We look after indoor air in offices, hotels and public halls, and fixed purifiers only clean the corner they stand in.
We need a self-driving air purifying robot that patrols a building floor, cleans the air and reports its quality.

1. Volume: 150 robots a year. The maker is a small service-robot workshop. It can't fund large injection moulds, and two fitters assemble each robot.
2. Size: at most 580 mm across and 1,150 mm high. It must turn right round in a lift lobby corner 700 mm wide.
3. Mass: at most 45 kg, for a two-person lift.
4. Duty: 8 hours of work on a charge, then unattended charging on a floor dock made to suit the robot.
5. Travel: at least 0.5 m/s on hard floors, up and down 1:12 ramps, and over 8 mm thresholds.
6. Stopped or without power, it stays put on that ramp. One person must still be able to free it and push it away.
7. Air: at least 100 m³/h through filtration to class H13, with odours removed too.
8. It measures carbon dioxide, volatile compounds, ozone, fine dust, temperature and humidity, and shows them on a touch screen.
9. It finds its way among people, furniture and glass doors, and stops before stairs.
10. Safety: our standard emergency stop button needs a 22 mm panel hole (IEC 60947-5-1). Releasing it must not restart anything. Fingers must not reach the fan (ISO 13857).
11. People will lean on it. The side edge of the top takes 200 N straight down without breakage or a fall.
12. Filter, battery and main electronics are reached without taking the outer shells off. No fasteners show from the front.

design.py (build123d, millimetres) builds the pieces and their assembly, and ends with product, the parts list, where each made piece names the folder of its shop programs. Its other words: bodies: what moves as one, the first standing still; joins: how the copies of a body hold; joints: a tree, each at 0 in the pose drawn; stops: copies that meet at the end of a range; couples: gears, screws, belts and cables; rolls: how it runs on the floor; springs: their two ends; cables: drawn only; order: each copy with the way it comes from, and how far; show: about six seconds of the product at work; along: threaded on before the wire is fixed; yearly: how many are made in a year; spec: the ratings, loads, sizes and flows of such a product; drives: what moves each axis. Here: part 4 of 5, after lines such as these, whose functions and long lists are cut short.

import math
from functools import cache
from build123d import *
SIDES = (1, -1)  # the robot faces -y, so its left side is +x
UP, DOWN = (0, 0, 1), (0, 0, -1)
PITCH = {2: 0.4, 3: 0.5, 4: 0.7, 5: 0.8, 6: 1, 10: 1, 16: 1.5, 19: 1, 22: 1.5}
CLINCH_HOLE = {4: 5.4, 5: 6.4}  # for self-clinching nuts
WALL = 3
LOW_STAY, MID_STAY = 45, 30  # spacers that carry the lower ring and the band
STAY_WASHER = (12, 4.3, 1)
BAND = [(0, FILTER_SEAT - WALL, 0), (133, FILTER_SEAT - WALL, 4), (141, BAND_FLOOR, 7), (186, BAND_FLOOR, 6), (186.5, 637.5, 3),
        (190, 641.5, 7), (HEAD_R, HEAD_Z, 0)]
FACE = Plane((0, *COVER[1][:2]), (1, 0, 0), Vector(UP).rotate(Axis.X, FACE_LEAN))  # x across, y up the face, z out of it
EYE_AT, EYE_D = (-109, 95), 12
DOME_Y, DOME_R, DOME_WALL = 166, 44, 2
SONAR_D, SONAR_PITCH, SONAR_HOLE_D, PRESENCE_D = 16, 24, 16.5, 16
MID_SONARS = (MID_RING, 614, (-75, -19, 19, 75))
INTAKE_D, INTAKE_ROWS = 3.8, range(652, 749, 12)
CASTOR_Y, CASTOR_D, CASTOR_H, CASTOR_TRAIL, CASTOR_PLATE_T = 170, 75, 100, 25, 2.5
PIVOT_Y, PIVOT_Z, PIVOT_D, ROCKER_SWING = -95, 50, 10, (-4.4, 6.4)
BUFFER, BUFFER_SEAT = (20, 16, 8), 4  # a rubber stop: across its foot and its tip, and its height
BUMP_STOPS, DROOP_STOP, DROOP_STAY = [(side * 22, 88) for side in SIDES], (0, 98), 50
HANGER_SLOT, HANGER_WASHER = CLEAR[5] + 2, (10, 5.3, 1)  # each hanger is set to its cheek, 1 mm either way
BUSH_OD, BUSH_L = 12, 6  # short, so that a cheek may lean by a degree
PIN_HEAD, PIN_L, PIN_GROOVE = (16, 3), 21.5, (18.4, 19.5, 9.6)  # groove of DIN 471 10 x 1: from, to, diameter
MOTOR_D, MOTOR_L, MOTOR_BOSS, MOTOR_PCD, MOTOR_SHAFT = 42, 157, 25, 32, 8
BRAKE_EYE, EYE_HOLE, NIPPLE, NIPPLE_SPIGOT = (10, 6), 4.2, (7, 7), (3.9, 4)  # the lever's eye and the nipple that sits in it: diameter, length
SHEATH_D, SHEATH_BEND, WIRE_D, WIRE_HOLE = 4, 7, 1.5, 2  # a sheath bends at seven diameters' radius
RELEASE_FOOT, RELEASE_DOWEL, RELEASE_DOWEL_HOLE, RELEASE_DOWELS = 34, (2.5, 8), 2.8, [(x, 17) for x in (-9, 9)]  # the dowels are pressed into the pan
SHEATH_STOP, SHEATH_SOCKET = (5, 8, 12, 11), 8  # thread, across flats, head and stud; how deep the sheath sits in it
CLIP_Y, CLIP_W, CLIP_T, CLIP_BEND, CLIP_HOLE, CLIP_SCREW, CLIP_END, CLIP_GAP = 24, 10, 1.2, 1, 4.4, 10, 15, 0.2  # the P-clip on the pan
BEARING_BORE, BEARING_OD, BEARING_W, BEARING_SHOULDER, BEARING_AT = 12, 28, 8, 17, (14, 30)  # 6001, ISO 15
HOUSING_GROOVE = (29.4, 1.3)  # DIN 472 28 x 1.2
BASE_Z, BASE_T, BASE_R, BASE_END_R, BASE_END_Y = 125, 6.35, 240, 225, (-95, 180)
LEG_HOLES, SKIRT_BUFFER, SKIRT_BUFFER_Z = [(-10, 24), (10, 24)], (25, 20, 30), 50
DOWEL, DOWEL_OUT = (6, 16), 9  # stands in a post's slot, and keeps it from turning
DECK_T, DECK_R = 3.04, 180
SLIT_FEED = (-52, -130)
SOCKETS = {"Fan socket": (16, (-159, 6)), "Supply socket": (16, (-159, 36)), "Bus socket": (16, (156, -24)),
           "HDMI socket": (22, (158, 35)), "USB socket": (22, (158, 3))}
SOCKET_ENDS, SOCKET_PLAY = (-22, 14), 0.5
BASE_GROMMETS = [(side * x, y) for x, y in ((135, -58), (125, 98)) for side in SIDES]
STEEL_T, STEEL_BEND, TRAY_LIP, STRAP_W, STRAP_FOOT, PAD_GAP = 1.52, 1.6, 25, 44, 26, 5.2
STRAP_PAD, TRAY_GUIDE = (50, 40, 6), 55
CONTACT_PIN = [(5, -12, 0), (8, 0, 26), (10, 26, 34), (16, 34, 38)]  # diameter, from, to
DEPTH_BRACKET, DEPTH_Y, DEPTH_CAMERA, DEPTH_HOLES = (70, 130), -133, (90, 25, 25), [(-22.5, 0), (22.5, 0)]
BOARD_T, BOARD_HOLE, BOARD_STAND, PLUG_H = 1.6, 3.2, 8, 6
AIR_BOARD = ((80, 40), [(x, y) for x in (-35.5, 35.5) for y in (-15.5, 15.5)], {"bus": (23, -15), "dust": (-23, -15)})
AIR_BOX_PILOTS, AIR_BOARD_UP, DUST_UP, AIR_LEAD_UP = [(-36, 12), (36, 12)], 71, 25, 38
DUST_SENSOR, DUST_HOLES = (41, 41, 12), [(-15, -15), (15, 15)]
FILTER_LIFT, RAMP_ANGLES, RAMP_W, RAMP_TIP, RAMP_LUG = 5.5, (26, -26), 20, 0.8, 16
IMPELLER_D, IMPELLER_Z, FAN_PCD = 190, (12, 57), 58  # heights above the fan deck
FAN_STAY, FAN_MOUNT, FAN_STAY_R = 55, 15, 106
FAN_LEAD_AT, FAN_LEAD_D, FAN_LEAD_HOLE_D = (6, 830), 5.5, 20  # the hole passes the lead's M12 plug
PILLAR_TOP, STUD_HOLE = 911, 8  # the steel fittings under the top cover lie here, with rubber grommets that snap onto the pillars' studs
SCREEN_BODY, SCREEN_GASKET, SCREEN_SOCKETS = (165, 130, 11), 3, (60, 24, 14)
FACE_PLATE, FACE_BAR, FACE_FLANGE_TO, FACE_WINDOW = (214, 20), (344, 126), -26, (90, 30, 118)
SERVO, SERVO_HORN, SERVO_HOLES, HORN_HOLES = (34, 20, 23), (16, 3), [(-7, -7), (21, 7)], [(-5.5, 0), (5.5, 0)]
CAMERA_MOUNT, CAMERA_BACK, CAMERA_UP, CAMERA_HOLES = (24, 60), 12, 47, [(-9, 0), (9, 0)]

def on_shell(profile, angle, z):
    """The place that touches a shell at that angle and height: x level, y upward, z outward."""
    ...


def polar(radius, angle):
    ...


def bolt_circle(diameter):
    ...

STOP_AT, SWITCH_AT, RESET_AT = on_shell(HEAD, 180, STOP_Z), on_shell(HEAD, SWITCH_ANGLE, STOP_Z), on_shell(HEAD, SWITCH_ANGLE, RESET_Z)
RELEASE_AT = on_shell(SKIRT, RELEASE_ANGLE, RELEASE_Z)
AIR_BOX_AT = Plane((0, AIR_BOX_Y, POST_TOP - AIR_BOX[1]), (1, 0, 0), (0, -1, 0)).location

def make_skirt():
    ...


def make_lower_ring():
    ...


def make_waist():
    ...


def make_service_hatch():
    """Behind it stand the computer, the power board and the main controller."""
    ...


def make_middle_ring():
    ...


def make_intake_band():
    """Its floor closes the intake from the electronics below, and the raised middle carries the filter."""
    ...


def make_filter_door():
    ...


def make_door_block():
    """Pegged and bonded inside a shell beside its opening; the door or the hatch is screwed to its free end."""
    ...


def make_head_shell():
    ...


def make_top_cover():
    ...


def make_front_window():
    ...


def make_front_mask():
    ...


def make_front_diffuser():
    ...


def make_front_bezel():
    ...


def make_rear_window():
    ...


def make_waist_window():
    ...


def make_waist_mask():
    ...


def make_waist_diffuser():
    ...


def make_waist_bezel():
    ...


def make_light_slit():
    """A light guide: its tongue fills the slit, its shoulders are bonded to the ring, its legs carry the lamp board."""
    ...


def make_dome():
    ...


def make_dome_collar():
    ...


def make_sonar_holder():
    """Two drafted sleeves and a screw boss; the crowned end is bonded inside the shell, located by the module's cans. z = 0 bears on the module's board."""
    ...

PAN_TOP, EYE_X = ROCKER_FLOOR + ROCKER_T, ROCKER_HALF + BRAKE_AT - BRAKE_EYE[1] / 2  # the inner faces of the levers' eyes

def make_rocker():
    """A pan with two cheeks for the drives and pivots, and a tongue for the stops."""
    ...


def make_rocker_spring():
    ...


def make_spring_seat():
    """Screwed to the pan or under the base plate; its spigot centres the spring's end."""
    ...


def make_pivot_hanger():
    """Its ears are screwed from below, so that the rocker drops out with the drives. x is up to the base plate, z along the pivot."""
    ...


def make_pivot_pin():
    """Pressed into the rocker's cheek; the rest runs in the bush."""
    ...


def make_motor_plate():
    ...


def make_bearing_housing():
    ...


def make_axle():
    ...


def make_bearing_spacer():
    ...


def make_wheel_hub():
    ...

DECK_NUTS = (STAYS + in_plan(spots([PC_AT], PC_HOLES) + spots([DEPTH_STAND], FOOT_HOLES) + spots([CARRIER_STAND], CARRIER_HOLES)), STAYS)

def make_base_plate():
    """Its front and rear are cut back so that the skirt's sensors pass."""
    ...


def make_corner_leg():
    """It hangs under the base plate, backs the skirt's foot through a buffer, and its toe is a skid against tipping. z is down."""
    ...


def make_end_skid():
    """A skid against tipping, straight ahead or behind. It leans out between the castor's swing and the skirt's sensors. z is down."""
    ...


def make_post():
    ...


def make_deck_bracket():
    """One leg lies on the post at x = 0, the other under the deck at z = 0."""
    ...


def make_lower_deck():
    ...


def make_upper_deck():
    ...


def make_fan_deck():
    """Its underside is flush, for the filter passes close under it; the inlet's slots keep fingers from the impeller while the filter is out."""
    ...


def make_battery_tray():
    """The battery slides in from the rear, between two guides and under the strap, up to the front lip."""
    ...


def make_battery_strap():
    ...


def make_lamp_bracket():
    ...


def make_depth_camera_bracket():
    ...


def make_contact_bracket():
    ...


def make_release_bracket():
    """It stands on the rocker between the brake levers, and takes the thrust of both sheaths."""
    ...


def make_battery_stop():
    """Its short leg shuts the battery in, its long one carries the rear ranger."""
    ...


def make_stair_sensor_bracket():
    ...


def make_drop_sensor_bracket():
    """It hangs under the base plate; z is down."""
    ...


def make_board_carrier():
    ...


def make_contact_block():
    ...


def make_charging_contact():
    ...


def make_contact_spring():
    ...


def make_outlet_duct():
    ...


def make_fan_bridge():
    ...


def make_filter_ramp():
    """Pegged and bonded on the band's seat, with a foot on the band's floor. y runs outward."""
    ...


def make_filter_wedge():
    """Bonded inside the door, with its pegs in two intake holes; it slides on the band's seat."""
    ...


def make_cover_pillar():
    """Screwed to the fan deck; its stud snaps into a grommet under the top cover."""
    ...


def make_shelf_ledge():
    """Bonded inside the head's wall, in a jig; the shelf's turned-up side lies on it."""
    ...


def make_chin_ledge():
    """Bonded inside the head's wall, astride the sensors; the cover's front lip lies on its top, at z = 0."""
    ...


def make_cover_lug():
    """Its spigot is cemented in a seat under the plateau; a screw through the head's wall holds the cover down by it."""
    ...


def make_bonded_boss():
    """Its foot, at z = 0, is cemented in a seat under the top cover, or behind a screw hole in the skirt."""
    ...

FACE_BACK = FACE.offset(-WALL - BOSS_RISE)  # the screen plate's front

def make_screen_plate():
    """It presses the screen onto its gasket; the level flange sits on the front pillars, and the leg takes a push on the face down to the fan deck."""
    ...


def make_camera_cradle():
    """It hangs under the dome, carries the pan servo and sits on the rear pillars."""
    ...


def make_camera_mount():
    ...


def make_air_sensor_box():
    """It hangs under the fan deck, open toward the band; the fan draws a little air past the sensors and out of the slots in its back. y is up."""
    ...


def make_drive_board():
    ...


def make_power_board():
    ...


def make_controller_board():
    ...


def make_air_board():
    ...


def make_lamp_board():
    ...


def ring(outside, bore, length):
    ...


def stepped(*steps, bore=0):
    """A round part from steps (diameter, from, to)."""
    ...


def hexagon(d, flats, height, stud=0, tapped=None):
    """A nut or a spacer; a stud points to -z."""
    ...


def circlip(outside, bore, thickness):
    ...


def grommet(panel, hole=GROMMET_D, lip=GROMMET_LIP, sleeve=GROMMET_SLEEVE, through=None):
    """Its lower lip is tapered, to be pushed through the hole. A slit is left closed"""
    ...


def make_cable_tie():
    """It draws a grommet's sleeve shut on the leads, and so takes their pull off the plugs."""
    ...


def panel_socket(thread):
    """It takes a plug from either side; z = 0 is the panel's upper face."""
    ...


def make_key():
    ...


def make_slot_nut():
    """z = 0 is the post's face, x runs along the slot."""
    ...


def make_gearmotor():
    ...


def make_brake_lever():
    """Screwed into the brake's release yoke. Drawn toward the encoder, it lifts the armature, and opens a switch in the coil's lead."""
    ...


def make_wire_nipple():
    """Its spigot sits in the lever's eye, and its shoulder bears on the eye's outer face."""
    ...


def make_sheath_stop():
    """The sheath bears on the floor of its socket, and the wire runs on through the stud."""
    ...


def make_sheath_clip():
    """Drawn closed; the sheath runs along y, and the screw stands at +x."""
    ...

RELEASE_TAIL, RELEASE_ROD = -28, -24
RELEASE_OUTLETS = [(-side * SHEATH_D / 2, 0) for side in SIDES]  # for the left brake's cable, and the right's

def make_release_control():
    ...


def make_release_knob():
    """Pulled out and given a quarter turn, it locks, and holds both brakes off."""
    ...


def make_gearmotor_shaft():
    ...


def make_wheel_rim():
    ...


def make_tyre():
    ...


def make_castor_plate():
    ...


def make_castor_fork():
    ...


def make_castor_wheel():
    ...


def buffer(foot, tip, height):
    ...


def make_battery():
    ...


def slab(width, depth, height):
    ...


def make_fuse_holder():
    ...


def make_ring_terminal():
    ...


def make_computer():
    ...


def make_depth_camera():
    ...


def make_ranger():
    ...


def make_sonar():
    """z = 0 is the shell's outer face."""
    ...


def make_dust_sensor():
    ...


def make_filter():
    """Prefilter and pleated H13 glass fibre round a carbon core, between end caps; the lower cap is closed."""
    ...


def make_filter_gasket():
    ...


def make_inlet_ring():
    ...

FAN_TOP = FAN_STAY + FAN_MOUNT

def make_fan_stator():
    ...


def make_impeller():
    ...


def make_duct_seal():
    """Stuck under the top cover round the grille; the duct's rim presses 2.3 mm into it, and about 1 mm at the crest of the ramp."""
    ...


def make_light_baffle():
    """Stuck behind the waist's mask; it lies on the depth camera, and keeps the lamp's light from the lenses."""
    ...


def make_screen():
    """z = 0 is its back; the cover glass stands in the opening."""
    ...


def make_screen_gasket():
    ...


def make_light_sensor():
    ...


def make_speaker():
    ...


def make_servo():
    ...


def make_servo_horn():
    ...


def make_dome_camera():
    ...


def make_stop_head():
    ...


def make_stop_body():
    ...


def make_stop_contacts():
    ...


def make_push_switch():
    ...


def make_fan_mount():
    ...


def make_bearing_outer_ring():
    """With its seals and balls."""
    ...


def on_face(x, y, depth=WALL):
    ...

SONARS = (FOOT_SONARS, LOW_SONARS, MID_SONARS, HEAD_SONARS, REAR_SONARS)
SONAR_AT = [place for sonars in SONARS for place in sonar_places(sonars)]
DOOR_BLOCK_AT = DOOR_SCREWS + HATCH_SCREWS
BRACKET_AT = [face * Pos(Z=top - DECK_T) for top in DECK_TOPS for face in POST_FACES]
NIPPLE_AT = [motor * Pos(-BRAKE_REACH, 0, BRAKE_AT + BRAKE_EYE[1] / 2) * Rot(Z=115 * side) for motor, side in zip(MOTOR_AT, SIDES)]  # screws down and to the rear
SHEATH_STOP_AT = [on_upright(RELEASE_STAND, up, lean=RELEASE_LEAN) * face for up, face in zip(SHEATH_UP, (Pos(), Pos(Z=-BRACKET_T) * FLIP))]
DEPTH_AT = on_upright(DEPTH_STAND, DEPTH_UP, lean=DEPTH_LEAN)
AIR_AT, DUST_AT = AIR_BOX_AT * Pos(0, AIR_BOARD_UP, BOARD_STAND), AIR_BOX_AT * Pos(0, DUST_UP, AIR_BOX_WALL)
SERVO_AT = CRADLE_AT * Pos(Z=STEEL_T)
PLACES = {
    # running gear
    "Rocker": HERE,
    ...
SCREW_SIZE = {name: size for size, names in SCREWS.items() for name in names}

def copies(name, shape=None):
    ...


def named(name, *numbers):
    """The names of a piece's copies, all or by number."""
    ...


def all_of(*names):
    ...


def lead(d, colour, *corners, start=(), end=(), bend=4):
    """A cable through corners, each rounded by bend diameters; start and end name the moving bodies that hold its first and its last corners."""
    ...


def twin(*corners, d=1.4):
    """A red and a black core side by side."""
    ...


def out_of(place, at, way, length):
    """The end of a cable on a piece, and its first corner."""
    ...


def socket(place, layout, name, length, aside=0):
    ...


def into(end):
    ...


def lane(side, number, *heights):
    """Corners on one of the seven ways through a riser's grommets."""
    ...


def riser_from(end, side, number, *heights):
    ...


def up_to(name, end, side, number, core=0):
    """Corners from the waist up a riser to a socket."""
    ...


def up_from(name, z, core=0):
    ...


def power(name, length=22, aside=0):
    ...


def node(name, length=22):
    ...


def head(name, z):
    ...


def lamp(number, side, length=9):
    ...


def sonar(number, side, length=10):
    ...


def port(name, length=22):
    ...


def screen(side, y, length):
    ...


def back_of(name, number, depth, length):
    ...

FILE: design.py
def release_cables():
    """Both sheaths go down by the right rear grommet. The left brake's runs straight into its stop; the right's crosses the pan in its clip, and turns back."""
    (x, y), on_pan, cables = BASE_GROMMETS[3], PAN_TOP + CLIP_T + SHEATH_D / 2, []
    ways = [((x - 7, y - 2), [], 110), ((x - 5, y - 8), [(-105, CLIP_Y, on_pan), (98, CLIP_Y, on_pan)], 82)]  # through the grommet, over the pan, lead-in to the stop
    for (hand, k), outlet, (down, across, lead_in) in zip(HANDS, RELEASE_OUTLETS, ways):
        stop, nipple = SHEATH_STOP_AT[k - 1], NIPPLE_AT[k - 1]
        sheath = lead(SHEATH_D, "black", *out_of(RELEASE_AT, (*outlet, RELEASE_TAIL), DOWN, 26), (*down, 174), (*down, 110), *across,
                      *into(out_of(stop, (0, 0, SHEATH_STOP[2] - SHEATH_SOCKET), UP, lead_in)), end=["rocker"] * (len(across) + 2), bend=SHEATH_BEND)
        rod = lead(WIRE_D, "grey", *out_of(RELEASE_AT, (*outlet, RELEASE_ROD), DOWN, 1), start=["release"])
        wire = lead(WIRE_D, "grey", (stop * Pos(Z=-SHEATH_STOP[3])).position, *out_of(nipple, (0, 0, -BRAKE_EYE[1]), UP, BRAKE_EYE[1] + NIPPLE[1]),
                    start=["rocker"], end=[f"{hand} lever"] * 2)
        cables += [sheath, {**wire, "through": rod["through"][:1] + sheath["through"] + wire["through"]}]  # the wire runs from the knob to the nipple, inside its sheath
    return cables


def body_cables():
    rings, notch = [(0, 7), (7, 10), (10, 14), (14, 20), (20, 23)], AIR_BOX_AT.position.Z + AIR_LEAD_UP
    round_post = [(*polar(180, angle), MID_SONARS[1]) for angle in (42, 57)]
    detours = {10: [(-x, y, z) for x, y, z in round_post[::-1]], 11: [(side * 14, -160, MID_SONARS[1]) for side in (-1, 1)], 12: round_post}
    return [lead(3, "grey", *sonar(k, 1, 6), *detours.get(k, []), *into(sonar(k + 1, -1, 6))) for first, last in rings for k in range(first, last - 1)] + [
        lead(4, "red", *port("supply"), (-114, 0, 415), (-75, -25, 415), *into(power("computer", 20))),
        lead(4, "blue", *power("controller", 14), (-94, -37, 405), (103, -37, 405), *into(node("supply", 14))),
        lead(3, "grey", *power("monitor", 32), *into(node("i2c 2", 32))),
        lead(3.5, "black", *port("usb 1"), (130, -50, 400), (130, -84, 425), (80, -92, 425), *into(out_of(DEPTH_AT, (DEPTH_CAMERA[0] / 2, 0, 12), (1, 0, 0), 26))),
        lead(3.5, "black", *port("usb 2", 16), (108, -5, 420), *into(node("usb", 22))),
        lead(3, "grey", *sonar(9, 1), (86, -108, 366), (86, -108, 440), (126, -82, 440), (126, -21, 444), *into(node("i2c 1", 30))),
        lead(3, "grey", *sonar(13, 1, 12), *lane(1, 1, MID_SONARS[1]), *into(riser_from(node("i2c 4", 38), 1, 1))),
        *twin(*node("lamps", 38), (132, -13, 457), (132, -86, 457), (70, -95, 457), *into(lamp(7, 1, 30))),
        *twin(*lamp(7, -1, 20), (*SLIT_FEED, 480), (*SLIT_FEED, 622), (-31, -158, 622), *into(lamp(8, -1, 6.5))),
        lead(4, "grey", *riser_from(node("i2c 3", 30), 1, 6, notch), *[(*polar(181, angle), notch) for angle in (62, 45, 28)], (56, -172, notch),
             (34, -172, notch), (23, -176, notch + 6), *into(socket(AIR_AT, AIR_BOARD, "bus", 9))),
        lead(2.5, "grey", *socket(AIR_AT, AIR_BOARD, "dust", 9), (-32, -176, notch + 3), *into(out_of(DUST_AT, (-DUST_SENSOR[0] / 2, 0, 7), (-1, 0, 0), 12))),
    ]


def service_loop(x, low, high):
    """Corners that lead from a riser back beside the duct, up, and forward again."""
    return [(x, 100, low), (x, 100, high), (x, -24, high)]


def riser_cables():
    shared = ((power("stop", 30, -2), 3), (power("stop", 26, 2), 1), (power("switch", 20), 4), (power("reset", 24), 5), (power("servo", 16), 6))
    return [
        lead(FAN_LEAD_D, "red", *up_to("Fan socket", power("fan", 44), -1, 0)),
        lead(3.5, "red", *up_to("Supply socket", power("screen", 36), -1, 2)),
        *[core for n, (end, number) in enumerate(shared, 1) for core in twin(*up_to("Supply socket", end, -1, number, n))],
        lead(5, "black", *up_to("HDMI socket", port("hdmi"), 1, 3)),
        lead(3.5, "black", *up_to("USB socket", port("usb 3", 30), 1, 0)),
        lead(4, "blue", *up_to("Bus socket", node("bus 2", 46), 1, 5)),
    ]


def head_cables():
    fan_y, fan_z = FAN_LEAD_AT
    slack = [(x, DOME_Y + y, z) for k in range(8) for x, y in [polar(24, 270 + 50 * k)] for z in [958 - 2 * k]]
    return [
        lead(FAN_LEAD_D, "red", *up_from("Fan socket", fan_z), (-34.5, fan_y, fan_z)),
        lead(3.5, "red", *up_from("Supply socket", 800), *service_loop(-160, 800, 884), (-140, -24, 884), (-120, -62, 888), *into(screen(-1, 7, 50))),
        *[core for n, side, z in ((1, 1, 842), (2, -1, 836)) for core in twin(
            *up_from("Supply socket", z, n), (-148, 105, z), (-90, 150, z), (-30, 147, z + 16), *into(out_of(STOP_AT, (5 * side, 0, -47), DOWN, 13)))],
        *twin(*up_from("Supply socket", 862, 3), (-148, 105, 862), (-98, 144, 862), *into(back_of("Main switch", 0, 30, 14))),
        *twin(*up_from("Supply socket", 896, 4), (-148, 105, 896), (-98, 144, 902), *into(back_of("Reset switch", 0, 30, 14))),
        *twin(*up_from("Supply socket", 878, 5), (-132, -36, 878), (40, -36, 878), *into(head("servo supply", 878))),
        lead(5, "black", *up_from("HDMI socket", 802), *service_loop(160, 802, 878)[:2], (146, -62, 888), *into(screen(1, 6, 56))),
        lead(3.5, "black", *up_from("USB socket", 794), (149, 30, 794), *service_loop(149, 794, 870), (128, -70, 880), *into(screen(1, -7, 50))),
        lead(3, "black", *back_of("Face camera", 0, 14, 14), *into(screen(-1, -8, 36))),
        lead(3, "black", *out_of(PLACES["Dome camera"][0], (-12, 0, 5), (-1, 0, 0), 12), *slack, (-14, 141, 938), (-85, 139, 934), (-140, 100, 904),
             (-140, -24, 900), (-110, -56, 890), *into(screen(-1, 0, 40)), start=["camera"] * 3),
        lead(4, "blue", *up_from("Bus socket", 886), (132, -27, 886), *into(head("bus 2", 886))),
        lead(2.5, "grey", *out_of(SERVO_AT, (SERVO[0] - 10, 0, 9), (1, 0, 0), 12), (36, 140, 921), (88, 139, 915), (136, 98, 903), (136, 98, 800), (136, -12, 800),
             (136, -12, 903), *into(head("servo", 903))),
        lead(2.5, "grey", *back_of("Microphone", 0, 4.5, 18), (142, 100, 899), (142, 100, 794), (142, -18, 794), (142, -18, 899), *into(head("analog 1", 899))),
        lead(3, "grey", *sonar(19, 1), (181, -44, 894), (150, -22, 894), *into(head("i2c 3", 894))),
        lead(2.5, "grey", *back_of("Presence sensor", 0, 11, 26), (-100, -135, 790), (-140, -70, 800), (-140, -27, 892), *into(head("analog 2", 892))),
        lead(2, "grey", *out_of(PLACES["Light sensor"][0], (8, -3, -4), (0, -1, -1), 12), (136, -52, 876), (131, -52, 785), (131, -32, 785), (131, -32, 890),
             *into(head("i2c 4", 890))),
        lead(2, "grey", *out_of(PLACES["Light sensor"][0], (-8, -3, -4), (0, -1, -1), 14), *[on_face(side * 70, 94, 24).position for side in SIDES],
             *into(out_of(PLACES["Light sensor"][1], (8, -3, -4), (0, -1, -1), 14))),
        *[core for k, side in enumerate(SIDES) for core in twin(*back_of("Speaker", k, 5.5, 18), (side * 85, -62, 872),
                                                                *into(out_of(FACE_BACK.location, (side * 22, FACE_WINDOW[2], -SCREEN_SOCKETS[2]), DOWN, 8)))],
    ]

# ================================================================ order of assembly
def put(name, *numbers, way=UP, travel=40, together=(), then=()):
    """Steps for copies that come from way, in their own frame; those from one side share a step. then: further moves outward."""
    steps = {}
    for n in numbers or range(1, len(PLACES[name]) + 1):
        place = PLACES[name][n - 1]
        toward = tuple(round(v, 4) + 0.0 for v in (place * Pos(*way)).position - place.position)
        steps.setdefault((toward, n * bool(together)), []).extend(f"{piece}-{n}" for piece in (name, *together))
    return [{"put": names, "path": [[v * travel for v in toward], *then]} if then else {"put": names, "from": list(toward), "travel": travel}
            for (toward, _), names in steps.items()]


def group(name, steps, way=UP, travel=100):
    return [{"group": name, "steps": steps}, {"put": [f"@{name}"], "from": list(way), "travel": travel}]


def span(first, last):
    return range(first, last + 1)


def drive_unit(k):
    four, outward = span(4 * k - 3, 4 * k), (SIDES[k - 1], 0, 0)
    spindle = [*put("Bearing housing", k), *put("Bearing outer ring", 2 * k, way=DOWN, together=["Bearing inner ring"]), *put("Bearing spacer", k, way=DOWN),
               *put("Bearing outer ring", 2 * k - 1, way=DOWN, together=["Bearing inner ring"]), *put("Bearing circlip", k, way=DOWN),
               *put("Axle", k, way=DOWN, travel=60)]
    unit = [*put("Gearmotor", k, together=["Gearmotor shaft"]), *put("Motor plate", k), *put("Motor screw", *four),
            *group(f"spindle {k}", spindle, outward, 40), *put("Set screw", 2 * k - 1, 2 * k)]
    return [*group(f"drive {k}", unit, outward, 150), *put("Housing screw", *four), *put("Key", k), *put("Wheel hub", k), *put("Axle washer", k),
            *put("Axle screw", k), *put("Wheel rim", k, together=["Tyre"]), *put("Wheel screw", *four), *put("Brake lever", k, way=(-1, 0, 0), travel=12)]


def sonars_in(first, last):
    return [step for n in span(first, last) for step in group(
        f"sonar {n}", put("Sonar holder", n) + put("Sonar", n, way=DOWN) + put("Sonar screw", n), -Plane(SONAR_AT[n - 1]).z_dir, 40)]


def board_on(name, number, first):
    four = span(first, first + 3)
    return [*put("Board standoff", *four), *put(name, number), *put("Board screw", *four)]


def blocks_in(first, last):
    return [step for k in span(first, last)
            for step in group(f"door block {k}", put("Door block", k) + put("Door insert", k), -Plane(DOOR_BLOCK_AT[k - 1]).z_dir, 30)]


def deck_on(number, deck_name, nuts, grommets):
    four = span(4 * number - 3, 4 * number)
    plate = [*put(deck_name), *put("Deck nut", *nuts), *put("Grommet", *grommets)]
    brackets = [step for n in four for step in group(f"bracket {n}", put("Deck bracket", n) + put("Bracket nut", n), Plane(BRACKET_AT[n - 1]).x_dir, 30)]
    return [*put("Slot nut", *four, way=(-1, 0, 0), travel=460), *brackets, *put("Bracket screw", *four),
            *group(deck_name.lower(), plate, UP, 440), *put("Deck screw", *four)]


def tied(first, last):
    return {"put": named("Cable tie", *span(first, last)), "in_place": "tied"}


def window_in(name):
    return [*put(f"{name} mask", way=(0, 1, 0), travel=80), *put(f"{name} diffuser", way=(0, 1, 0), travel=80), *put(f"{name} window", way=(0, -1, 0), travel=80),
            *put(f"{name} bezel", way=(0, -1, 0), travel=80)]


def ranger_on(n):
    return [*put("Infrared ranger", n), *put("Ranger screw", 2 * n - 1, 2 * n)]


CASTOR_PARTS = ["Castor fork", "Castor wheel"]
FACE_INSIDE, LOWER_NUTS = tuple(-FACE.z_dir), len(DECK_NUTS[0])
# In service: the filter and the air sensors come out by the door, the computer and its boards by the hatch. Behind the rear window lie the fuse
# and the battery's plugs; with its stop off, the battery is drawn straight out by its handle, and lays the drive board open.
# The top cover lifts off its studs once the two screws in the back of the head are out. With the robot on blocks, each castor comes off
# on four screws from below, and the rocker on five, once the release wires are out of their nipples.
# The release's sheaths are laid on the rocker on the bench. Its wires are fed down them with the control, and the nipples are set from below, behind the pan.
ORDER = [
    *put("Rocker"), *put("Pivot pin", way=DOWN), *put("Release dowel"),
    *group("sheath anchor", [*put("Release bracket"), *put("Sheath stop"), *put("Sheath stop nut")]), *put("Foot screw", 28, 29),
    *put("Sheath clip"), *put("Clip washer"), *put("Clip screw"),
    *[step for k in (1, 2) for step in group(f"hanger {k}", put("Pivot hanger", k) + put("Pivot bush", k, way=DOWN), (SIDES[k - 1], 0, 0), 30)],
    *put("Pivot circlip"), *drive_unit(1), *drive_unit(2), *put("Spring seat", 1, 2), *put("Seat screw", 1, 2), *put("Rocker spring"),
    *group("base", [
        *put("Base plate"), *put("Post dowel"), *put("Base grommet"), *put("Rocker buffer", 1, 2), *put("Buffer screw", 1, 2), *put("Droop stay"),
        *put("Spring seat", 3, 4), *put("Seat screw", 3, 4), *put("Lamp board", *span(4, 7)), *put("Lamp screw", *span(7, 14)),
        *[step for k in span(1, 4) for step in group(f"drop sensor {k}", put("Drop sensor bracket", k) + ranger_on(4 + k), DOWN, 40)], *put("Foot screw", *span(20, 27)),
        *put("End skid"), *put("Skid screw"),
        *put("Castor spacer", way=DOWN), *put("Spacer screw"), *put("Castor plate", way=DOWN, together=CASTOR_PARTS),
        *[step for side, numbers in zip(SIDES, ((3, 4, 7, 8), (1, 2, 5, 6)))
          for step in put("Castor screw", *numbers, travel=16, then=[[side * 4, 0, 0], [0, 0, -100]])],
        *[step for k in (1, 2) for step in group(f"contact {k}", [
            *put("Contact block", k), *put("Contact spring", k), *put("Charging contact", k, travel=60), *put("Contact washer", k, way=DOWN),
            *put("Ring terminal", k), *put("Contact nut", k), *put("Contact bracket", k, way=(0, 1, 0)), *put("Contact screw", 2 * k - 1, 2 * k)], DOWN, 40)],
        *put("Foot screw", *span(16, 19), travel=20), *put("Corner leg"), *put("Leg screw"), *put("Skirt buffer"), *put("Buffer screw", *span(4, 7)),
        *put("Post"), *put("Post screw", *span(1, 4))], UP, 140),
    *put("Hanger washer"), *put("Hanger screw"), *put("Rocker buffer", 3), *put("Buffer screw", 3),
    *put("Lamp bracket"), *put("Foot screw", *span(1, 6)), *put("Lamp board", 1, 2, 3), *put("Lamp screw", *span(1, 6)), *ranger_on(1), *ranger_on(2), *ranger_on(3),
    *group("stair sensors", [*put("Stair sensor bracket"), *ranger_on(9), *ranger_on(10)], UP, 130), *put("Foot screw", 14, 15),
    *board_on("Drive board", 1, 1), *put("Fuse holder"), *put("Fuse screw"), *put("Battery tray"),
    *group("strap", [*put("Battery strap"), *put("Strap pad", way=DOWN)], UP, 200), *put("Strap screw"),
    tied(1, 2), *deck_on(1, "Lower deck", span(1, LOWER_NUTS), (1, 2)), tied(5, 6),
    *group("skirt", [*put("Skirt"), *window_in("Front"), *put("Bonded boss", *span(7, 10)), *sonars_in(1, 7), *sonars_in(21, 23)], UP, 750),
    *put("Release control", together=["Release knob"]), *put("Release nut", travel=30, then=[[80, 20, -30], [0, 200, 0]]), tied(3, 4),
    *put("Wire nipple", travel=10, then=[[0, 24, -30], [0, 0, -60]]),
    *put("Stay washer"), *put("Ring stay"),
    *group("lower ring", [*put("Lower ring"), *sonars_in(8, 10)], UP, 450), *put("Shell screw", *span(1, 4)),
    *put("Board carrier"), *put("Foot screw", 11, 12, 13), *board_on("Power board", 1, 5), *board_on("Controller board", 1, 9),
    *put("Computer", travel=120), *put("Computer screw"),
    *group("depth camera", [*put("Depth camera bracket"), *put("Depth camera"), *put("Depth camera screw"), *put("Lamp board", 8), *put("Lamp screw", 15, 16)]),
    *put("Foot screw", 9, 10), *deck_on(2, "Upper deck", span(LOWER_NUTS + 1, LOWER_NUTS + 4), (3, 4, 5)), tied(9, 9),
    *group("waist", [*put("Waist"), *window_in("Waist"), *put("Light baffle", way=(0, 1, 0), travel=80), *blocks_in(5, 8)], UP, 400),
    *group("middle ring", [*put("Middle ring"), *put("Light slit", way=(0, 1, 0)), *put("Lamp board", 9, way=DOWN), *put("Slit screw"), *sonars_in(11, 14)], UP, 200),
    *put("Band stay"),
    *group("band", [*put("Intake band"), *put("Grommet", 6, 7), *put("Filter ramp"), *blocks_in(1, 4)], UP, 160), *put("Shell screw", *span(5, 8)),
    *group("blower", [
        *put("Fan deck"), *[step for name in (*SOCKETS, "Small socket nut", "Large socket nut") for step in put(name)],
        *put("Inlet ring"), *put("Inlet screw"), *put("Fan stay"), *put("Cover pillar"), *put("Pillar screw"), *put("Fan mount"),
        *group("fan", [*put("Fan motor", together=["Impeller"]), *put("Fan bridge"), *put("Bridge screw", *span(1, 4))]), *put("Bridge screw", *span(5, 8)),
        *group("duct", [*put("Outlet duct"), *put("Duct grommet"), *board_on("Controller board", 2, 13), *put("Standoff nut")], UP, 160), *put("Duct screw"),
        *group("air sensors", [*put("Air sensor box"), *put("Dust sensor"), *put("Dust sensor screw"), *put("Air board"), *put("Air board screw")], DOWN, 40),
        *put("Air box screw")], UP, 140),
    *put("Post screw", *span(5, 8)), tied(7, 8), tied(10, 11),
    *group("head", [
        *put("Head shell"), *put("Shelf ledge", way=(0, 1, 0)), *put("Chin ledge", way=(0, 1, 0)), *sonars_in(15, 20), *put("Presence sensor", way=DOWN),
        *put("Stop switch", travel=60, together=["Stop button"]), *put("Stop nut"), *put("Stop contacts", way=DOWN),
        *put("Main switch"), *put("Reset switch"), *put("Switch nut")], UP, 220),
    *put("Head screw"),
    *group("cover", [
        *put("Top cover"), *put("Bonded boss", *span(1, 6)), *put("Speaker", way=DOWN), *put("Light sensor", way=DOWN), *put("Face camera", way=DOWN),
        *put("Microphone", way=DOWN), *put("Duct seal", way=DOWN), *put("Screen gasket", way=DOWN), *put("Screen", way=DOWN),
        *group("screen frame", [*put("Screen plate"), *put("Cover grommet", 1, 2)], FACE_INSIDE, 40), *put("Boss screw", *span(1, 4)),
        *put("Dome collar"), *put("Collar screw"), *put("Dome"),
        *[step for k in (1, 2) for step in group(f"lug {k}", put("Cover lug", k) + put("Lug insert", k), DOWN, 40)],
        *group("camera", [*put("Camera cradle"), *put("Cover grommet", 3, 4), *put("Pan servo", together=["Servo horn"]),
                          *put("Servo screw"), *put("Camera mount"), *put("Horn screw"), *put("Dome camera"), *put("Camera screw")], DOWN, 100),
        *put("Boss screw", 5, 6)], UP, 220),
    *put("Cover screw"),
    *put("Battery", way=(0, 1, 0), travel=340), *group("battery stop", put("Battery stop") + ranger_on(4), (0, 1, 0), 150),
    *put("Foot screw", 7, 8, travel=120, then=[[0, 120, 0]]),
    *put("Filter", way=(0, 1, 0), travel=10, together=["Filter gasket"], then=[[0, 25, -FILTER_LIFT], [0, 315, 0]]),
    *group("door", [*put("Filter door"), *put("Filter wedge", way=-Plane(on_shell(BAND, 180, INTAKE_ROWS[0])).z_dir)], (0, 1, 0), 120),
    *put("Service hatch", way=(0, 1, 0), travel=120), *put("Door screw"), *put("Rear window", way=(0, 1, 0), travel=120), *put("Window screw"),
]


# ================================================================ the product
def made(material, finish, *names):
    return {name: {"folder": name.lower().replace(" ", "_"), "material": material, "finish": finish} for name in names}


def threads(d, start, end, holes=((0, 0),), male=False):
    return [{"male": male, "d": d, "pitch": PITCH[d], "from": [x, y, start], "to": [x, y, end]} for x, y in holes]


def bought(name, material, finish, grams, tapped=(), **more):
    return {"bought": name, "material": material, "finish": finish, "grams": grams, **({"threads": tapped} if tapped else {}), **more}


def spacer(d, length, stud, tapped, grams):
    ends = threads(d, 0, -stud, male=True) if stud else threads(d, 0, tapped)
    name = f"male-female hexagon standoff M{d} x {length} + {stud}" if stud else f"hexagon standoff M{d} x {length}"
    return bought(name, "brass", "nickel", grams, threads(d, length, length - tapped) + ends)


def pairs(first, second, kind, numbers=None):
    """Joins of each copy of first to the copy of second that numbers gives, or else to the one of its own number if there are as many, or to the first."""
    count = len(PLACES[first])
    numbers = numbers or (span(1, count) if len(PLACES[second]) == count else [1] * count)
    return [[f"{first}-{n}", f"{second}-{m}", kind] for n, m in zip(span(1, count), numbers)]


def hinge(name, on, at, axis, **more):
    return {"name": name, "type": "hinge", "on": on, "moves": name, "at": list(at), "axis": list(axis), **more}


def slide(name, place, travel, **more):
    return {"name": name, "type": "slide", "on": "frame", "moves": name, "at": list(place.position), "axis": list(-Plane(place).z_dir), "range": [0, travel], **more}


def wheel_body(k):
    return [f"{name}-{k}" for name in ("Gearmotor shaft", "Axle", "Key", "Bearing spacer", "Wheel hub", "Axle washer", "Axle screw", "Wheel rim", "Tyre")] + \
        named("Bearing inner ring", 2 * k - 1, 2 * k) + named("Set screw", 2 * k - 1, 2 * k) + named("Wheel screw", *span(4 * k - 3, 4 * k))


def contact_body(k):
    return [f"{name}-{k}" for name in ("Charging contact", "Contact washer", "Ring terminal", "Contact nut")]


WHITE, BLACK, TINTED, GREEN = "white gloss plastic", "#14141a gloss plastic", "dark green tinted glass", "#3cf08c plastic"
GEARMOTOR = ("DC gear motor 24 V 45 W, 42 mm planetary 51:1, 2.7 N m at 2.8 A, 110 rpm unloaded, "
             "spring-applied 24 V brake of 0.05 N m with switched hand release, quadrature encoder")
RELEASE = "twist-lock pull control for a 10 mm panel hole, with twin 4 mm Bowden cables"
WHEEL = "drive wheel 150 x 35, non-marking polyurethane, 4 holes on 42"
CASTOR = "swivel castor, top plate 77 x 67, 75 x 25 polyurethane, 25 trail, 75 kg"
FAN = "brushless fan motor 24 V 50 W, 3000 rpm, with 190 mm backward-curved impeller, speed input and tachometer"
FILTER = "filter cartridge 274 x 180 x 102, prefilter, H13 and activated carbon, with gasket and pull tab"
PAN_SERVO = "bus servo 5 V, 360 deg, 0.2 N m, with encoder"
STOP = "latching mushroom stop switch for a 22 mm hole, 2 NC, 24 V 3 A"
HANDS = (("left", 1), ("right", 2))
SONAR_SHELLS = [shell for shell, sonars in zip(("Skirt", "Lower ring", "Middle ring", "Head shell", "Skirt"), SONARS) for _ in sonars[2]]

if __name__ == "__main__":
    assembly = Compound(children=[
        *copies("Rocker", make_rocker()),  # Rocker
        *copies("Pivot pin", make_pivot_pin()),  # Pivot pin
        *copies("Pivot hanger", make_pivot_hanger()),  # Pivot hanger
        *copies("Pivot bush", stepped((18, -1, 0), (BUSH_OD + 0.04, 0, BUSH_L - 1), bore=PIVOT_D + 0.04)),  # Pivot bush
        *copies("Pivot circlip", circlip(15, PIN_GROOVE[2], 1)),  # Pivot circlip
        *copies("Hanger washer", ring(*HANGER_WASHER)),  # Hanger washer
        *copies("Hanger screw"),  # Hanger screw
        *copies("Gearmotor", make_gearmotor()),  # Gearmotor
        *copies("Gearmotor shaft", make_gearmotor_shaft()),  # Gearmotor shaft
        *copies("Brake lever", make_brake_lever()),  # Brake lever
        *copies("Release control", make_release_control()),  # Release control
        *copies("Release knob", make_release_knob()),  # Release knob
        *copies("Release nut", hexagon(10, 14, 4)),  # Release nut
        *copies("Release bracket", make_release_bracket()),  # Release bracket
        *copies("Release dowel", stepped((RELEASE_DOWEL[0], 0, RELEASE_DOWEL[1]))),  # Release dowel
        *copies("Sheath stop", make_sheath_stop()),  # Sheath stop
        *copies("Sheath stop nut", hexagon(5, 8, 4.7)),  # Sheath stop nut
        *copies("Wire nipple", make_wire_nipple()),  # Wire nipple
        *copies("Sheath clip", make_sheath_clip()),  # Sheath clip
        *copies("Clip washer", ring(*STAY_WASHER)),  # Clip washer
        *copies("Clip screw"),  # Clip screw
        *copies("Motor plate", make_motor_plate()),  # Motor plate
        *copies("Bearing housing", make_bearing_housing()),  # Bearing housing
        *copies("Axle", make_axle()),  # Axle
        *copies("Wheel hub", make_wheel_hub()),  # Wheel hub
        *copies("Wheel rim", make_wheel_rim()),  # Wheel rim
        *copies("Tyre", make_tyre()),  # Tyre
        *copies("Motor screw"),  # Motor screw
        *copies("Housing screw"),  # Housing screw
        *copies("Bearing inner ring", ring(BEARING_SHOULDER + 0.1, BEARING_BORE, BEARING_W)),  # Bearing inner ring
        *copies("Bearing outer ring", make_bearing_outer_ring()),  # Bearing outer ring
        *copies("Bearing spacer", make_bearing_spacer()),  # Bearing spacer
        *copies("Bearing circlip", circlip(HOUSING_GROOVE[0], 24, 1.2)),  # Bearing circlip
        *copies("Set screw"),  # Set screw
        *copies("Key", make_key()),  # Key
        *copies("Axle washer", ring(15, 5.3, 1.2)),  # Axle washer
        *copies("Axle screw"),  # Axle screw
        *copies("Wheel screw"),  # Wheel screw
        *copies("Castor plate", make_castor_plate()),  # Castor plate
        *copies("Castor fork", make_castor_fork()),  # Castor fork
        *copies("Castor wheel", make_castor_wheel()),  # Castor wheel
        *copies("Castor spacer", hexagon(6, 10, BASE_Z - CASTOR_H)),  # Castor spacer
        *copies("Spacer screw"),  # Spacer screw
        *copies("Castor screw"),  # Castor screw
        *copies("Rocker spring", make_rocker_spring()),  # Rocker spring
        *copies("Spring seat", make_spring_seat()),  # Spring seat
        *copies("Seat screw"),  # Seat screw
        *copies("Droop stay", hexagon(4, 7, DROOP_STAY, 6, 10)),  # Droop stay
        *copies("Rocker buffer", buffer(*BUFFER)),  # Rocker buffer
        *copies("Buffer screw"),  # Buffer screw
        *copies("Base plate", make_base_plate()),  # Base plate
        *copies("Post", make_post()),  # Post
        *copies("Post screw"),  # Post screw
        *copies("Post dowel", stepped((DOWEL[0], 0, DOWEL[1]))),  # Post dowel
        *copies("Corner leg", make_corner_leg()),  # Corner leg
        *copies("Leg screw"),  # Leg screw
        *copies("End skid", make_end_skid()),  # End skid
        *copies("Skid screw"),  # Skid screw
        *copies("Skirt buffer", buffer(*SKIRT_BUFFER)),  # Skirt buffer
        *copies("Deck bracket", make_deck_bracket()),  # Deck bracket
        *copies("Slot nut", make_slot_nut()),  # Slot nut
        *copies("Bracket nut", stepped((CLINCH_HOLE[5], -0.9, 0), (8.7, 0, 2), bore=5)),  # Bracket nut
        *copies("Bracket screw"),  # Bracket screw
        *copies("Deck screw"),  # Deck screw
        *copies("Lower deck", make_lower_deck()),  # Lower deck
        *copies("Upper deck", make_upper_deck()),  # Upper deck
        *copies("Fan deck", make_fan_deck()),  # Fan deck
        *copies("Deck nut", stepped((CLINCH_HOLE[4], -0.9, 0), (7.9, 0, 2), bore=4)),  # Deck nut
        *copies("Base grommet", grommet(BASE_T)),  # Base grommet
        *copies("Grommet", grommet(DECK_T)),  # Grommet
        *copies("Fan socket", panel_socket(16)),  # Fan socket
        *copies("Supply socket", panel_socket(16)),  # Supply socket
        *copies("Bus socket", panel_socket(16)),  # Bus socket
        *copies("HDMI socket", panel_socket(22)),  # HDMI socket
        *copies("USB socket", panel_socket(22)),  # USB socket
        *copies("Small socket nut", ring(21, 16, 4)),  # Small socket nut
        *copies("Large socket nut", ring(27, 22, 5)),  # Large socket nut
        *copies("Cable tie", make_cable_tie()),  # Cable tie
        *copies("Battery tray", make_battery_tray()),  # Battery tray
        *copies("Battery", make_battery()),  # Battery
        *copies("Battery strap", make_battery_strap()),  # Battery strap
        *copies("Strap screw"),  # Strap screw
        *copies("Strap pad", slab(*STRAP_PAD)),  # Strap pad
        *copies("Battery stop", make_battery_stop()),  # Battery stop
        *copies("Fuse holder", make_fuse_holder()),  # Fuse holder
        *copies("Fuse screw"),  # Fuse screw
        *copies("Contact bracket", make_contact_bracket()),  # Contact bracket
        *copies("Contact block", make_contact_block()),  # Contact block
        *copies("Contact screw"),  # Contact screw
        *copies("Charging contact", make_charging_contact()),  # Charging contact
        *copies("Contact spring", make_contact_spring()),  # Contact spring
        *copies("Contact washer", ring(10, 5.3, 1)),  # Contact washer
        *copies("Ring terminal", make_ring_terminal()),  # Ring terminal
        *copies("Contact nut", hexagon(5, 8, 4.7)),  # Contact nut
        *copies("Drive board", make_drive_board()),  # Drive board
        *copies("Power board", make_power_board()),  # Power board
        *copies("Controller board", make_controller_board()),  # Controller board
        *copies("Board standoff", hexagon(3, 5.5, BOARD_STAND, 6, 5.5)),  # Board standoff
        *copies("Board screw"),  # Board screw
        *copies("Standoff nut", hexagon(3, 5.5, 2.4)),  # Standoff nut
        *copies("Lamp bracket", make_lamp_bracket()),  # Lamp bracket
        *copies("Depth camera bracket", make_depth_camera_bracket()),  # Depth camera bracket
        *copies("Board carrier", make_board_carrier()),  # Board carrier
        *copies("Stair sensor bracket", make_stair_sensor_bracket()),  # Stair sensor bracket
        *copies("Drop sensor bracket", make_drop_sensor_bracket()),  # Drop sensor bracket
        *copies("Foot screw"),  # Foot screw
        *copies("Lamp board", make_lamp_board()),  # Lamp board
        *copies("Lamp screw"),  # Lamp screw
        *copies("Slit screw"),  # Slit screw
        *copies("Infrared ranger", make_ranger()),  # Infrared ranger
        *copies("Ranger screw"),  # Ranger screw
        *copies("Depth camera", make_depth_camera()),  # Depth camera
        *copies("Depth camera screw"),  # Depth camera screw
        *copies("Computer", make_computer()),  # Computer
        *copies("Computer screw"),  # Computer screw
        *copies("Sonar holder", make_sonar_holder()),  # Sonar holder
        *copies("Sonar", make_sonar()),  # Sonar
        *copies("Sonar screw"),  # Sonar screw
        *copies("Air sensor box", make_air_sensor_box()),  # Air sensor box
        *copies("Air box screw"),  # Air box screw
        *copies("Air board", make_air_board()),  # Air board
        *copies("Air board screw"),  # Air board screw
        *copies("Dust sensor", make_dust_sensor()),  # Dust sensor
        *copies("Dust sensor screw"),  # Dust sensor screw
        *copies("Skirt", make_skirt()),  # Skirt
        *copies("Front window", make_front_window()),  # Front window
        *copies("Front mask", make_front_mask()),  # Front mask
        *copies("Front bezel", make_front_bezel()),  # Front bezel
        *copies("Rear window", make_rear_window()),  # Rear window
        *copies("Window screw"),  # Window screw
        *copies("Lower ring", make_lower_ring()),  # Lower ring
        *copies("Waist", make_waist()),  # Waist
        *copies("Waist window", make_waist_window()),  # Waist window
        *copies("Waist mask", make_waist_mask()),  # Waist mask
        *copies("Waist bezel", make_waist_bezel()),  # Waist bezel
        *copies("Waist diffuser", make_waist_diffuser()),  # Waist diffuser
        *copies("Light baffle", make_light_baffle()),  # Light baffle
        *copies("Service hatch", make_service_hatch()),  # Service hatch
        *copies("Middle ring", make_middle_ring()),  # Middle ring
        *copies("Intake band", make_intake_band()),  # Intake band
        *copies("Filter door", make_filter_door()),  # Filter door
        *copies("Head shell", make_head_shell()),  # Head shell
        *copies("Top cover", make_top_cover()),  # Top cover
        *copies("Front diffuser", make_front_diffuser()),  # Front diffuser
        *copies("Light slit", make_light_slit()),  # Light slit
        *copies("Stay washer", ring(*STAY_WASHER)),  # Stay washer
        *copies("Ring stay", hexagon(4, 7, LOW_STAY, 10, 10)),  # Ring stay
        *copies("Band stay", hexagon(4, 7, MID_STAY, 12, 10)),  # Band stay
        *copies("Shell screw"),  # Shell screw
        *copies("Head screw"),  # Head screw
        *copies("Door block", make_door_block()),  # Door block
        *copies("Door insert", stepped((5, -6, 0), bore=4)),  # Door insert
        *copies("Door screw"),  # Door screw
        *copies("Filter", make_filter()),  # Filter
        *copies("Filter gasket", make_filter_gasket()),  # Filter gasket
        *copies("Filter ramp", make_filter_ramp()),  # Filter ramp
        *copies("Filter wedge", make_filter_wedge()),  # Filter wedge
        *copies("Inlet ring", make_inlet_ring()),  # Inlet ring
        *copies("Inlet screw"),  # Inlet screw
        *copies("Fan motor", make_fan_stator()),  # Fan motor
        *copies("Impeller", make_impeller()),  # Impeller
        *copies("Fan stay", hexagon(4, 7, FAN_STAY, 0, 12)),  # Fan stay
        *copies("Fan mount", make_fan_mount()),  # Fan mount
        *copies("Fan bridge", make_fan_bridge()),  # Fan bridge
        *copies("Bridge screw"),  # Bridge screw
        *copies("Pillar screw"),  # Pillar screw
        *copies("Outlet duct", make_outlet_duct()),  # Outlet duct
        *copies("Duct seal", make_duct_seal()),  # Duct seal
        *copies("Duct screw"),  # Duct screw
        *copies("Duct grommet", grommet(WALL, FAN_LEAD_HOLE_D, sleeve=None, through=FAN_LEAD_D)),  # Duct grommet
        *copies("Cover pillar", make_cover_pillar()),  # Cover pillar
        *copies("Cover grommet", grommet(STEEL_T, STUD_HOLE, 1.5, None)),  # Cover grommet
        *copies("Shelf ledge", make_shelf_ledge()),  # Shelf ledge
        *copies("Chin ledge", make_chin_ledge()),  # Chin ledge
        *copies("Cover lug", make_cover_lug()),  # Cover lug
        *copies("Lug insert", stepped((5, -6, 0), bore=4)),  # Lug insert
        *copies("Cover screw"),  # Cover screw
        *copies("Bonded boss", make_bonded_boss()),  # Bonded boss
        *copies("Boss screw"),  # Boss screw
        *copies("Screen", make_screen()),  # Screen
        *copies("Screen gasket", make_screen_gasket()),  # Screen gasket
        *copies("Screen plate", make_screen_plate()),  # Screen plate
        *copies("Speaker", make_speaker()),  # Speaker
        *copies("Light sensor", make_light_sensor()),  # Light sensor
        *copies("Face camera", stepped((14, -14, 0), (EYE_D - 0.2, 0, WALL - 0.3))),  # Face camera
        *copies("Microphone", stepped((9.7, -4.5, 0))),  # Microphone
        *copies("Presence sensor", stepped((PRESENCE_D - 0.1, -11, -0.3), (10, -0.3, 0.5))),  # Presence sensor
        *copies("Dome collar", make_dome_collar()),  # Dome collar
        *copies("Dome", make_dome()),  # Dome
        *copies("Collar screw"),  # Collar screw
        *copies("Camera cradle", make_camera_cradle()),  # Camera cradle
        *copies("Pan servo", make_servo()),  # Pan servo
        *copies("Servo horn", make_servo_horn()),  # Servo horn
        *copies("Servo screw"),  # Servo screw
        *copies("Camera mount", make_camera_mount()),  # Camera mount
        *copies("Horn screw"),  # Horn screw
        *copies("Dome camera", make_dome_camera()),  # Dome camera
        *copies("Camera screw"),  # Camera screw
        *copies("Stop switch", make_stop_body()),  # Stop switch
        *copies("Stop button", make_stop_head()),  # Stop button
        *copies("Stop contacts", make_stop_contacts()),  # Stop contacts
        *copies("Stop nut", ring(29, 22, 6)),  # Stop nut
        *copies("Main switch", make_push_switch()),  # Main switch
        *copies("Reset switch", make_push_switch()),  # Reset switch
        *copies("Switch nut", hexagon(19, 22, 3)),  # Switch nut
    ])

product = {
    "name": "Diya One air purifying robot",
    "yearly": 150,
    "pieces": {
        **made("ABS", WHITE, "Skirt", "Waist", "Service hatch", "Intake band", "Filter door", "Top cover"),
        **made("ABS", BLACK, "Lower ring", "Middle ring", "Head shell", "Dome collar", "Front mask", "Waist mask", "Front bezel", "Waist bezel"),
        **made("ABS", "black plastic", "Sonar holder", "Outlet duct", "Air sensor box", "Shelf ledge", "Chin ledge", "Cover lug"),
        **made("ABS", "white plastic", "Door block", "Bonded boss", "Filter ramp", "Filter wedge"),
        **made("PC", TINTED, "Front window", "Waist window"),
        **made("PC", BLACK, "Rear window", "Dome"),  # smoked: the ranger and the camera see through them
        **made("acrylic", GREEN, "Front diffuser", "Waist diffuser", "Light slit"),
        **made("mild steel S235", "dark grey paint", "Rocker", "Corner leg", "End skid"),
        **made("galvanised steel DX51D", "zinc steel", "Battery tray", "Battery strap", "Screen plate", "Camera cradle"),
        **made("steel C45", "blackened steel", "Axle", "Pivot pin"),
        **made("aluminium 6061-T6", "aluminium", "Base plate", "Pivot hanger", "Motor plate", "Bearing housing", "Bearing spacer", "Wheel hub", "Cover pillar"),
        **made("aluminium 6063-T6", "aluminium", "Post", "Deck bracket"),
        **made("aluminium 5052-H32", "aluminium", "Lower deck", "Upper deck", "Fan deck", "Fan bridge", "Board carrier", "Contact bracket", "Release bracket"),
        **made("aluminium 5052-H32", "black anodised aluminium", "Lamp bracket", "Stair sensor bracket", "Drop sensor bracket", "Battery stop",
               "Depth camera bracket", "Camera mount"),
        **made("acetal (POM)", "black plastic", "Contact block", "Spring seat"),
        "Charging contact": {"folder": "charging_contact", "material": "brass C360", "finish": "nickel", "threads": threads(5, CONTACT_PIN[0][1], 0, male=True)},
        **made("stainless steel 304", "steel", "Contact spring"),
        **made("spring steel", "zinc steel", "Rocker spring"),
        **made("FR4", "green", "Drive board", "Power board", "Controller board", "Air board", "Lamp board"),
        **{name: {"bought": size} for name, size in SCREW_SIZE.items()},
        **{name: {"bought": size} for name, size in {
            "Post dowel": "ISO2338 6x16", "Deck nut": "CLINCH M4", "Bracket nut": "CLINCH M5", "Hanger washer": "ISO7089 M5", "Contact nut": "ISO4032 M5",
            "Release dowel": "ISO2338 2.5x8", "Sheath stop nut": "ISO4032 M5",
            "Standoff nut": "ISO4032 M3", "Contact washer": "ISO7089 M5", "Door insert": "INSERT M4x6", "Lug insert": "INSERT M4x6",
            "Bearing inner ring": "BEARING 6001", "Bearing outer ring": "BEARING 6001"}.items()},
        "Gearmotor": bought(GEARMOTOR, "steel and zinc", "steel", 880, threads(4, 0, -8, bolt_circle(MOTOR_PCD))),
        "Gearmotor shaft": bought(GEARMOTOR, "steel C45", "steel", 12),
        "Brake lever": bought(GEARMOTOR, "steel", "zinc steel", 8),
        "Release control": bought(RELEASE, "brass", "nickel", 19, threads(10, 0, -16, male=True)),
        "Release knob": bought(RELEASE, "PA6 on steel", "black plastic", 10),
        "Release nut": bought(RELEASE, "brass", "nickel", 3, threads(10, 0, 4)),
        "Sheath stop": bought("Bowden cable stop M5 x 11, for a 4 mm sheath", "brass", "nickel", 5.8, threads(5, 0, -SHEATH_STOP[3], male=True)),
        "Wire nipple": bought("stepped screw nipple 7 / 3.9 x 11 for a 1.5 mm Bowden wire, with M3 set screw", "brass", "nickel", 2.5),
        "Sheath clip": bought("nylon P-clip 4 mm, 10 wide, M4, black", "PA6", "black plastic", 0.55, flexible=True),
        "Wheel rim": bought(WHEEL, "aluminium", "aluminium", 255),
        "Tyre": bought(WHEEL, "polyurethane", "grey rubber", 175),
        "Castor plate": bought(CASTOR, "zinc steel", "zinc steel", 153),
        "Castor fork": bought(CASTOR, "zinc steel", "zinc steel", 194),
        "Castor wheel": bought(CASTOR, "polyurethane on nylon", "grey plastic", 87),
        "Castor spacer": bought("hexagon standoff M6 x 25", "mild steel", "zinc steel", 12, threads(6, 0, BASE_Z - CASTOR_H)),
        "Pivot bush": bought("dry-running polymer bush 10 x 12 x 6 with an 18 mm flange", "filled PA6", "dark grey plastic", 0.5),
        "Pivot circlip": bought("shaft circlip DIN 471 10 x 1", "spring steel", "blackened steel", 0.4, flexible=True),
        "Bearing circlip": bought("bore circlip DIN 472 28 x 1.2", "spring steel", "blackened steel", 1.8, flexible=True),
        "Key": bought("parallel key DIN 6885 A 4 x 4 x 10", "steel C45", "steel", 1.1),
        "Axle washer": bought("large washer ISO 7093 M5", "steel", "zinc steel", 1.4),
        "Rocker buffer": bought("rubber stop 20 x 8 with a steel washer, for an M4 screw", "rubber", "black rubber", 3),
        "Skirt buffer": bought("rubber stop 25 x 30 with a steel washer, for an M4 screw", "rubber", "black rubber", 14),
        **dict.fromkeys(("Stay washer", "Clip washer"), bought("large washer ISO 7093 M4", "steel", "zinc steel", 0.8)),
        "Slot nut": bought("T-slot nut with spring ball, for 20 profile, slot 6, M5", "mild steel", "zinc steel", 2.6, threads(5, -0.6, -5.2)),
        **{name: bought(f"slit, sleeved rubber grommet for a 30 mm hole, {panel} mm panel", "rubber", "black rubber", 4, flexible=True) for name, panel in (
            ("Grommet", 3), ("Base grommet", 6.5))},
        "Duct grommet": bought("slit rubber grommet for a 20 mm hole, 3 mm panel and 5.5 mm cable", "rubber", "black rubber", 2.5, flexible=True),

        "Cover grommet": bought("rubber grommet for an 8 mm hole, 1.5 mm panel", "rubber", "black rubber", 0.3, flexible=True),
        **{name: bought(f"panel feed-through, {kind}", material, finish, grams, threads(SOCKETS[name][0], 0, SOCKET_ENDS[0] + 8, male=True))
           for name, kind, material, finish, grams in (
               ("Fan socket", "M12 A-coded, 4 ways, 60 V 4 A", "brass", "nickel", 28), ("Supply socket", "M12, 12 ways, 30 V 1.5 A", "brass", "nickel", 28),
               ("Bus socket", "M12 A-coded, 5 ways, 60 V 4 A", "brass", "nickel", 28), ("HDMI socket", "HDMI, for a 22 mm hole", "PA6", "black plastic", 16),
               ("USB socket", "USB A, for a 22 mm hole", "PA6", "black plastic", 16))},
        "Small socket nut": bought("knurled panel nut M16 x 1.5", "brass", "nickel", 5, threads(16, 0, 4)),
        "Large socket nut": bought("knurled panel nut M22 x 1.5", "PA6", "black plastic", 1, threads(22, 0, 5)),
        "Cable tie": bought("cable tie 3.6 x 140, nylon, 180 N", "PA66", "white plastic", 0.7, flexible=True),
        "Battery": bought("LiFePO4 battery 25.6 V 45 Ah with protection board, thermistor, SMBus gauge and handle", "ABS case", "#28508c plastic", 10000),
        "Strap pad": bought("self-adhesive felt pad 50 x 40 x 6", "felt", "dark grey felt", 3),
        "Fuse holder": bought("blade fuse holder with 20 A 32 V fuse", "PA6", "black plastic", 20),
        "Ring terminal": bought("ring terminal M5, 2.5 mm2", "copper", "tin", 1.3),
        "Board standoff": spacer(3, BOARD_STAND, 6, 5.5, 1.7), "Ring stay": spacer(4, LOW_STAY, 10, 10, 16),
        "Band stay": spacer(4, MID_STAY, 12, 10, 11), "Fan stay": spacer(4, FAN_STAY, 0, 12, 17), "Droop stay": spacer(4, DROOP_STAY, 6, 10, 17),
        "Computer": bought("fanless embedded computer 12 V 20 W with Wi-Fi and gateway radios", "aluminium", "dark grey paint", 1400),
        "Depth camera": bought("stereo depth camera, USB 5 V 2 W", "aluminium", "black paint", 75, threads(3, 0, 6, DEPTH_HOLES)),
        "Infrared ranger": bought("infrared distance sensor 5 V", "ABS", "black plastic", 4),
        "Sonar": bought("ultrasonic ranging module 5 V, I2C, 16 mm transducers", "aluminium", "#5c6066 paint", 9, inside="black plastic"),
        "Dust sensor": bought("optical particle sensor 5 V, I2C", "ABS", "steel", 26, threads(2, 0, 6, DUST_HOLES)),
        "Filter": bought(FILTER, "glass fibre paper and carbon", "#e8e4d8 plastic", 1400),
        "Filter gasket": bought(FILTER, "foam", "dark grey foam", 7),
        "Fan motor": bought(FAN, "aluminium", "aluminium", 420, threads(4, FAN_TOP, FAN_TOP - 9, bolt_circle(FAN_PCD))),
        "Impeller": bought(FAN, "PA6-GF30", "black plastic", 400),
        "Inlet ring": bought("inlet ring for a 190 mm centrifugal fan", "galvanised steel", "zinc steel", 110),
        "Fan mount": bought("rubber buffer mount 15 x 15 M4, stud 10 mm and tapped hole", "rubber", "black rubber", 7,
                            threads(4, 0, -10, male=True) + threads(4, FAN_MOUNT, FAN_MOUNT - 6)),
        "Duct seal": bought("self-adhesive foam sealing tape 10 x 8", "foam", "dark grey foam", 3),
        "Light baffle": bought("self-adhesive foam sealing tape 4 x 10", "foam", "black foam", 0.4),
        "Screen": bought("7 inch capacitive touch display with USB hub and audio amplifier, 12 V 8 W, HDMI", "steel and glass", "#1c262c gloss paint", 420),
        "Screen gasket": bought("self-adhesive foam bezel gasket 3 mm", "foam", "black foam", 1),
        "Speaker": bought("flat loudspeaker 40 mm, 8 ohm 1 W", "steel", "black paint", 11),
        "Light sensor": bought("ambient light and infrared sensor module 5 V, I2C", "PC", BLACK, 2),
        "Face camera": bought("barrel camera 14 mm, USB 5 V 1 W", "aluminium", "black paint", 6),
        "Microphone": bought("microphone capsule 9.7 mm with preamplifier and screened three-core lead, 5 V", "aluminium", "black paint", 0.7),
        "Presence sensor": bought("passive infrared presence sensor 16 mm, 5 V", "PC", "dark grey plastic", 3),
        "Pan servo": bought(PAN_SERVO, "PA6-GF30", "black plastic", 20, threads(2, 0, 6, SERVO_HOLES)),
        "Servo horn": bought(PAN_SERVO, "aluminium", "aluminium", 2, threads(2, SERVO[2] + SERVO_HORN[1], SERVO[2] + 0.3, HORN_HOLES)),
        "Dome camera": bought("wide-angle board camera, USB 5 V 1 W", "aluminium", "black paint", 22, threads(2, 0, 6, CAMERA_HOLES)),
        "Stop switch": bought(STOP, "PA6", "yellow plastic", 14, threads(22, -0.5, -13, male=True)),
        "Stop button": bought(STOP, "PA6", "red plastic", 14),
        "Stop nut": bought(STOP, "PA6", "grey plastic", 4, threads(22, 0, 6)),
        "Stop contacts": bought(STOP, "PA6", "grey plastic", 17),
        "Main switch": bought("latching push switch 19 mm, 5 A", "stainless steel", "steel", 22, threads(19, 0, -16, male=True)),
        "Reset switch": bought("momentary push switch 19 mm, 5 A", "stainless steel", "steel", 22, threads(19, 0, -16, male=True)),
        "Switch nut": bought("panel nut M19 x 1", "brass", "nickel", 3, threads(19, 0, 3)),
    },
    "bodies": {
        "frame": ["Base plate-1"],
        "rocker": all_of("Rocker", "Pivot pin", "Pivot circlip", "Gearmotor", "Motor plate", "Motor screw", "Bearing housing", "Housing screw",
                         "Bearing outer ring", "Bearing circlip", "Release bracket", "Release dowel", "Sheath stop", "Sheath stop nut", "Sheath clip",
                         "Clip washer", "Clip screw") + named("Spring seat", 1, 2) + named("Seat screw", 1, 2) + named("Foot screw", 28, 29),
        **{f"{hand} lever": named("Brake lever", k) + named("Wire nipple", k) for hand, k in HANDS},
        "release": ["Release knob-1"],
        **{f"{hand} wheel": wheel_body(k) for hand, k in HANDS},
        "front swivel": ["Castor fork-1"], "front castor": ["Castor wheel-1"], "rear swivel": ["Castor fork-2"], "rear castor": ["Castor wheel-2"],
        "fan": ["Impeller-1"],
        "camera": all_of("Servo horn", "Camera mount", "Horn screw", "Dome camera", "Camera screw"),
        **{f"{hand} contact": contact_body(k) for hand, k in HANDS},
        "stop button": ["Stop button-1"],
    },
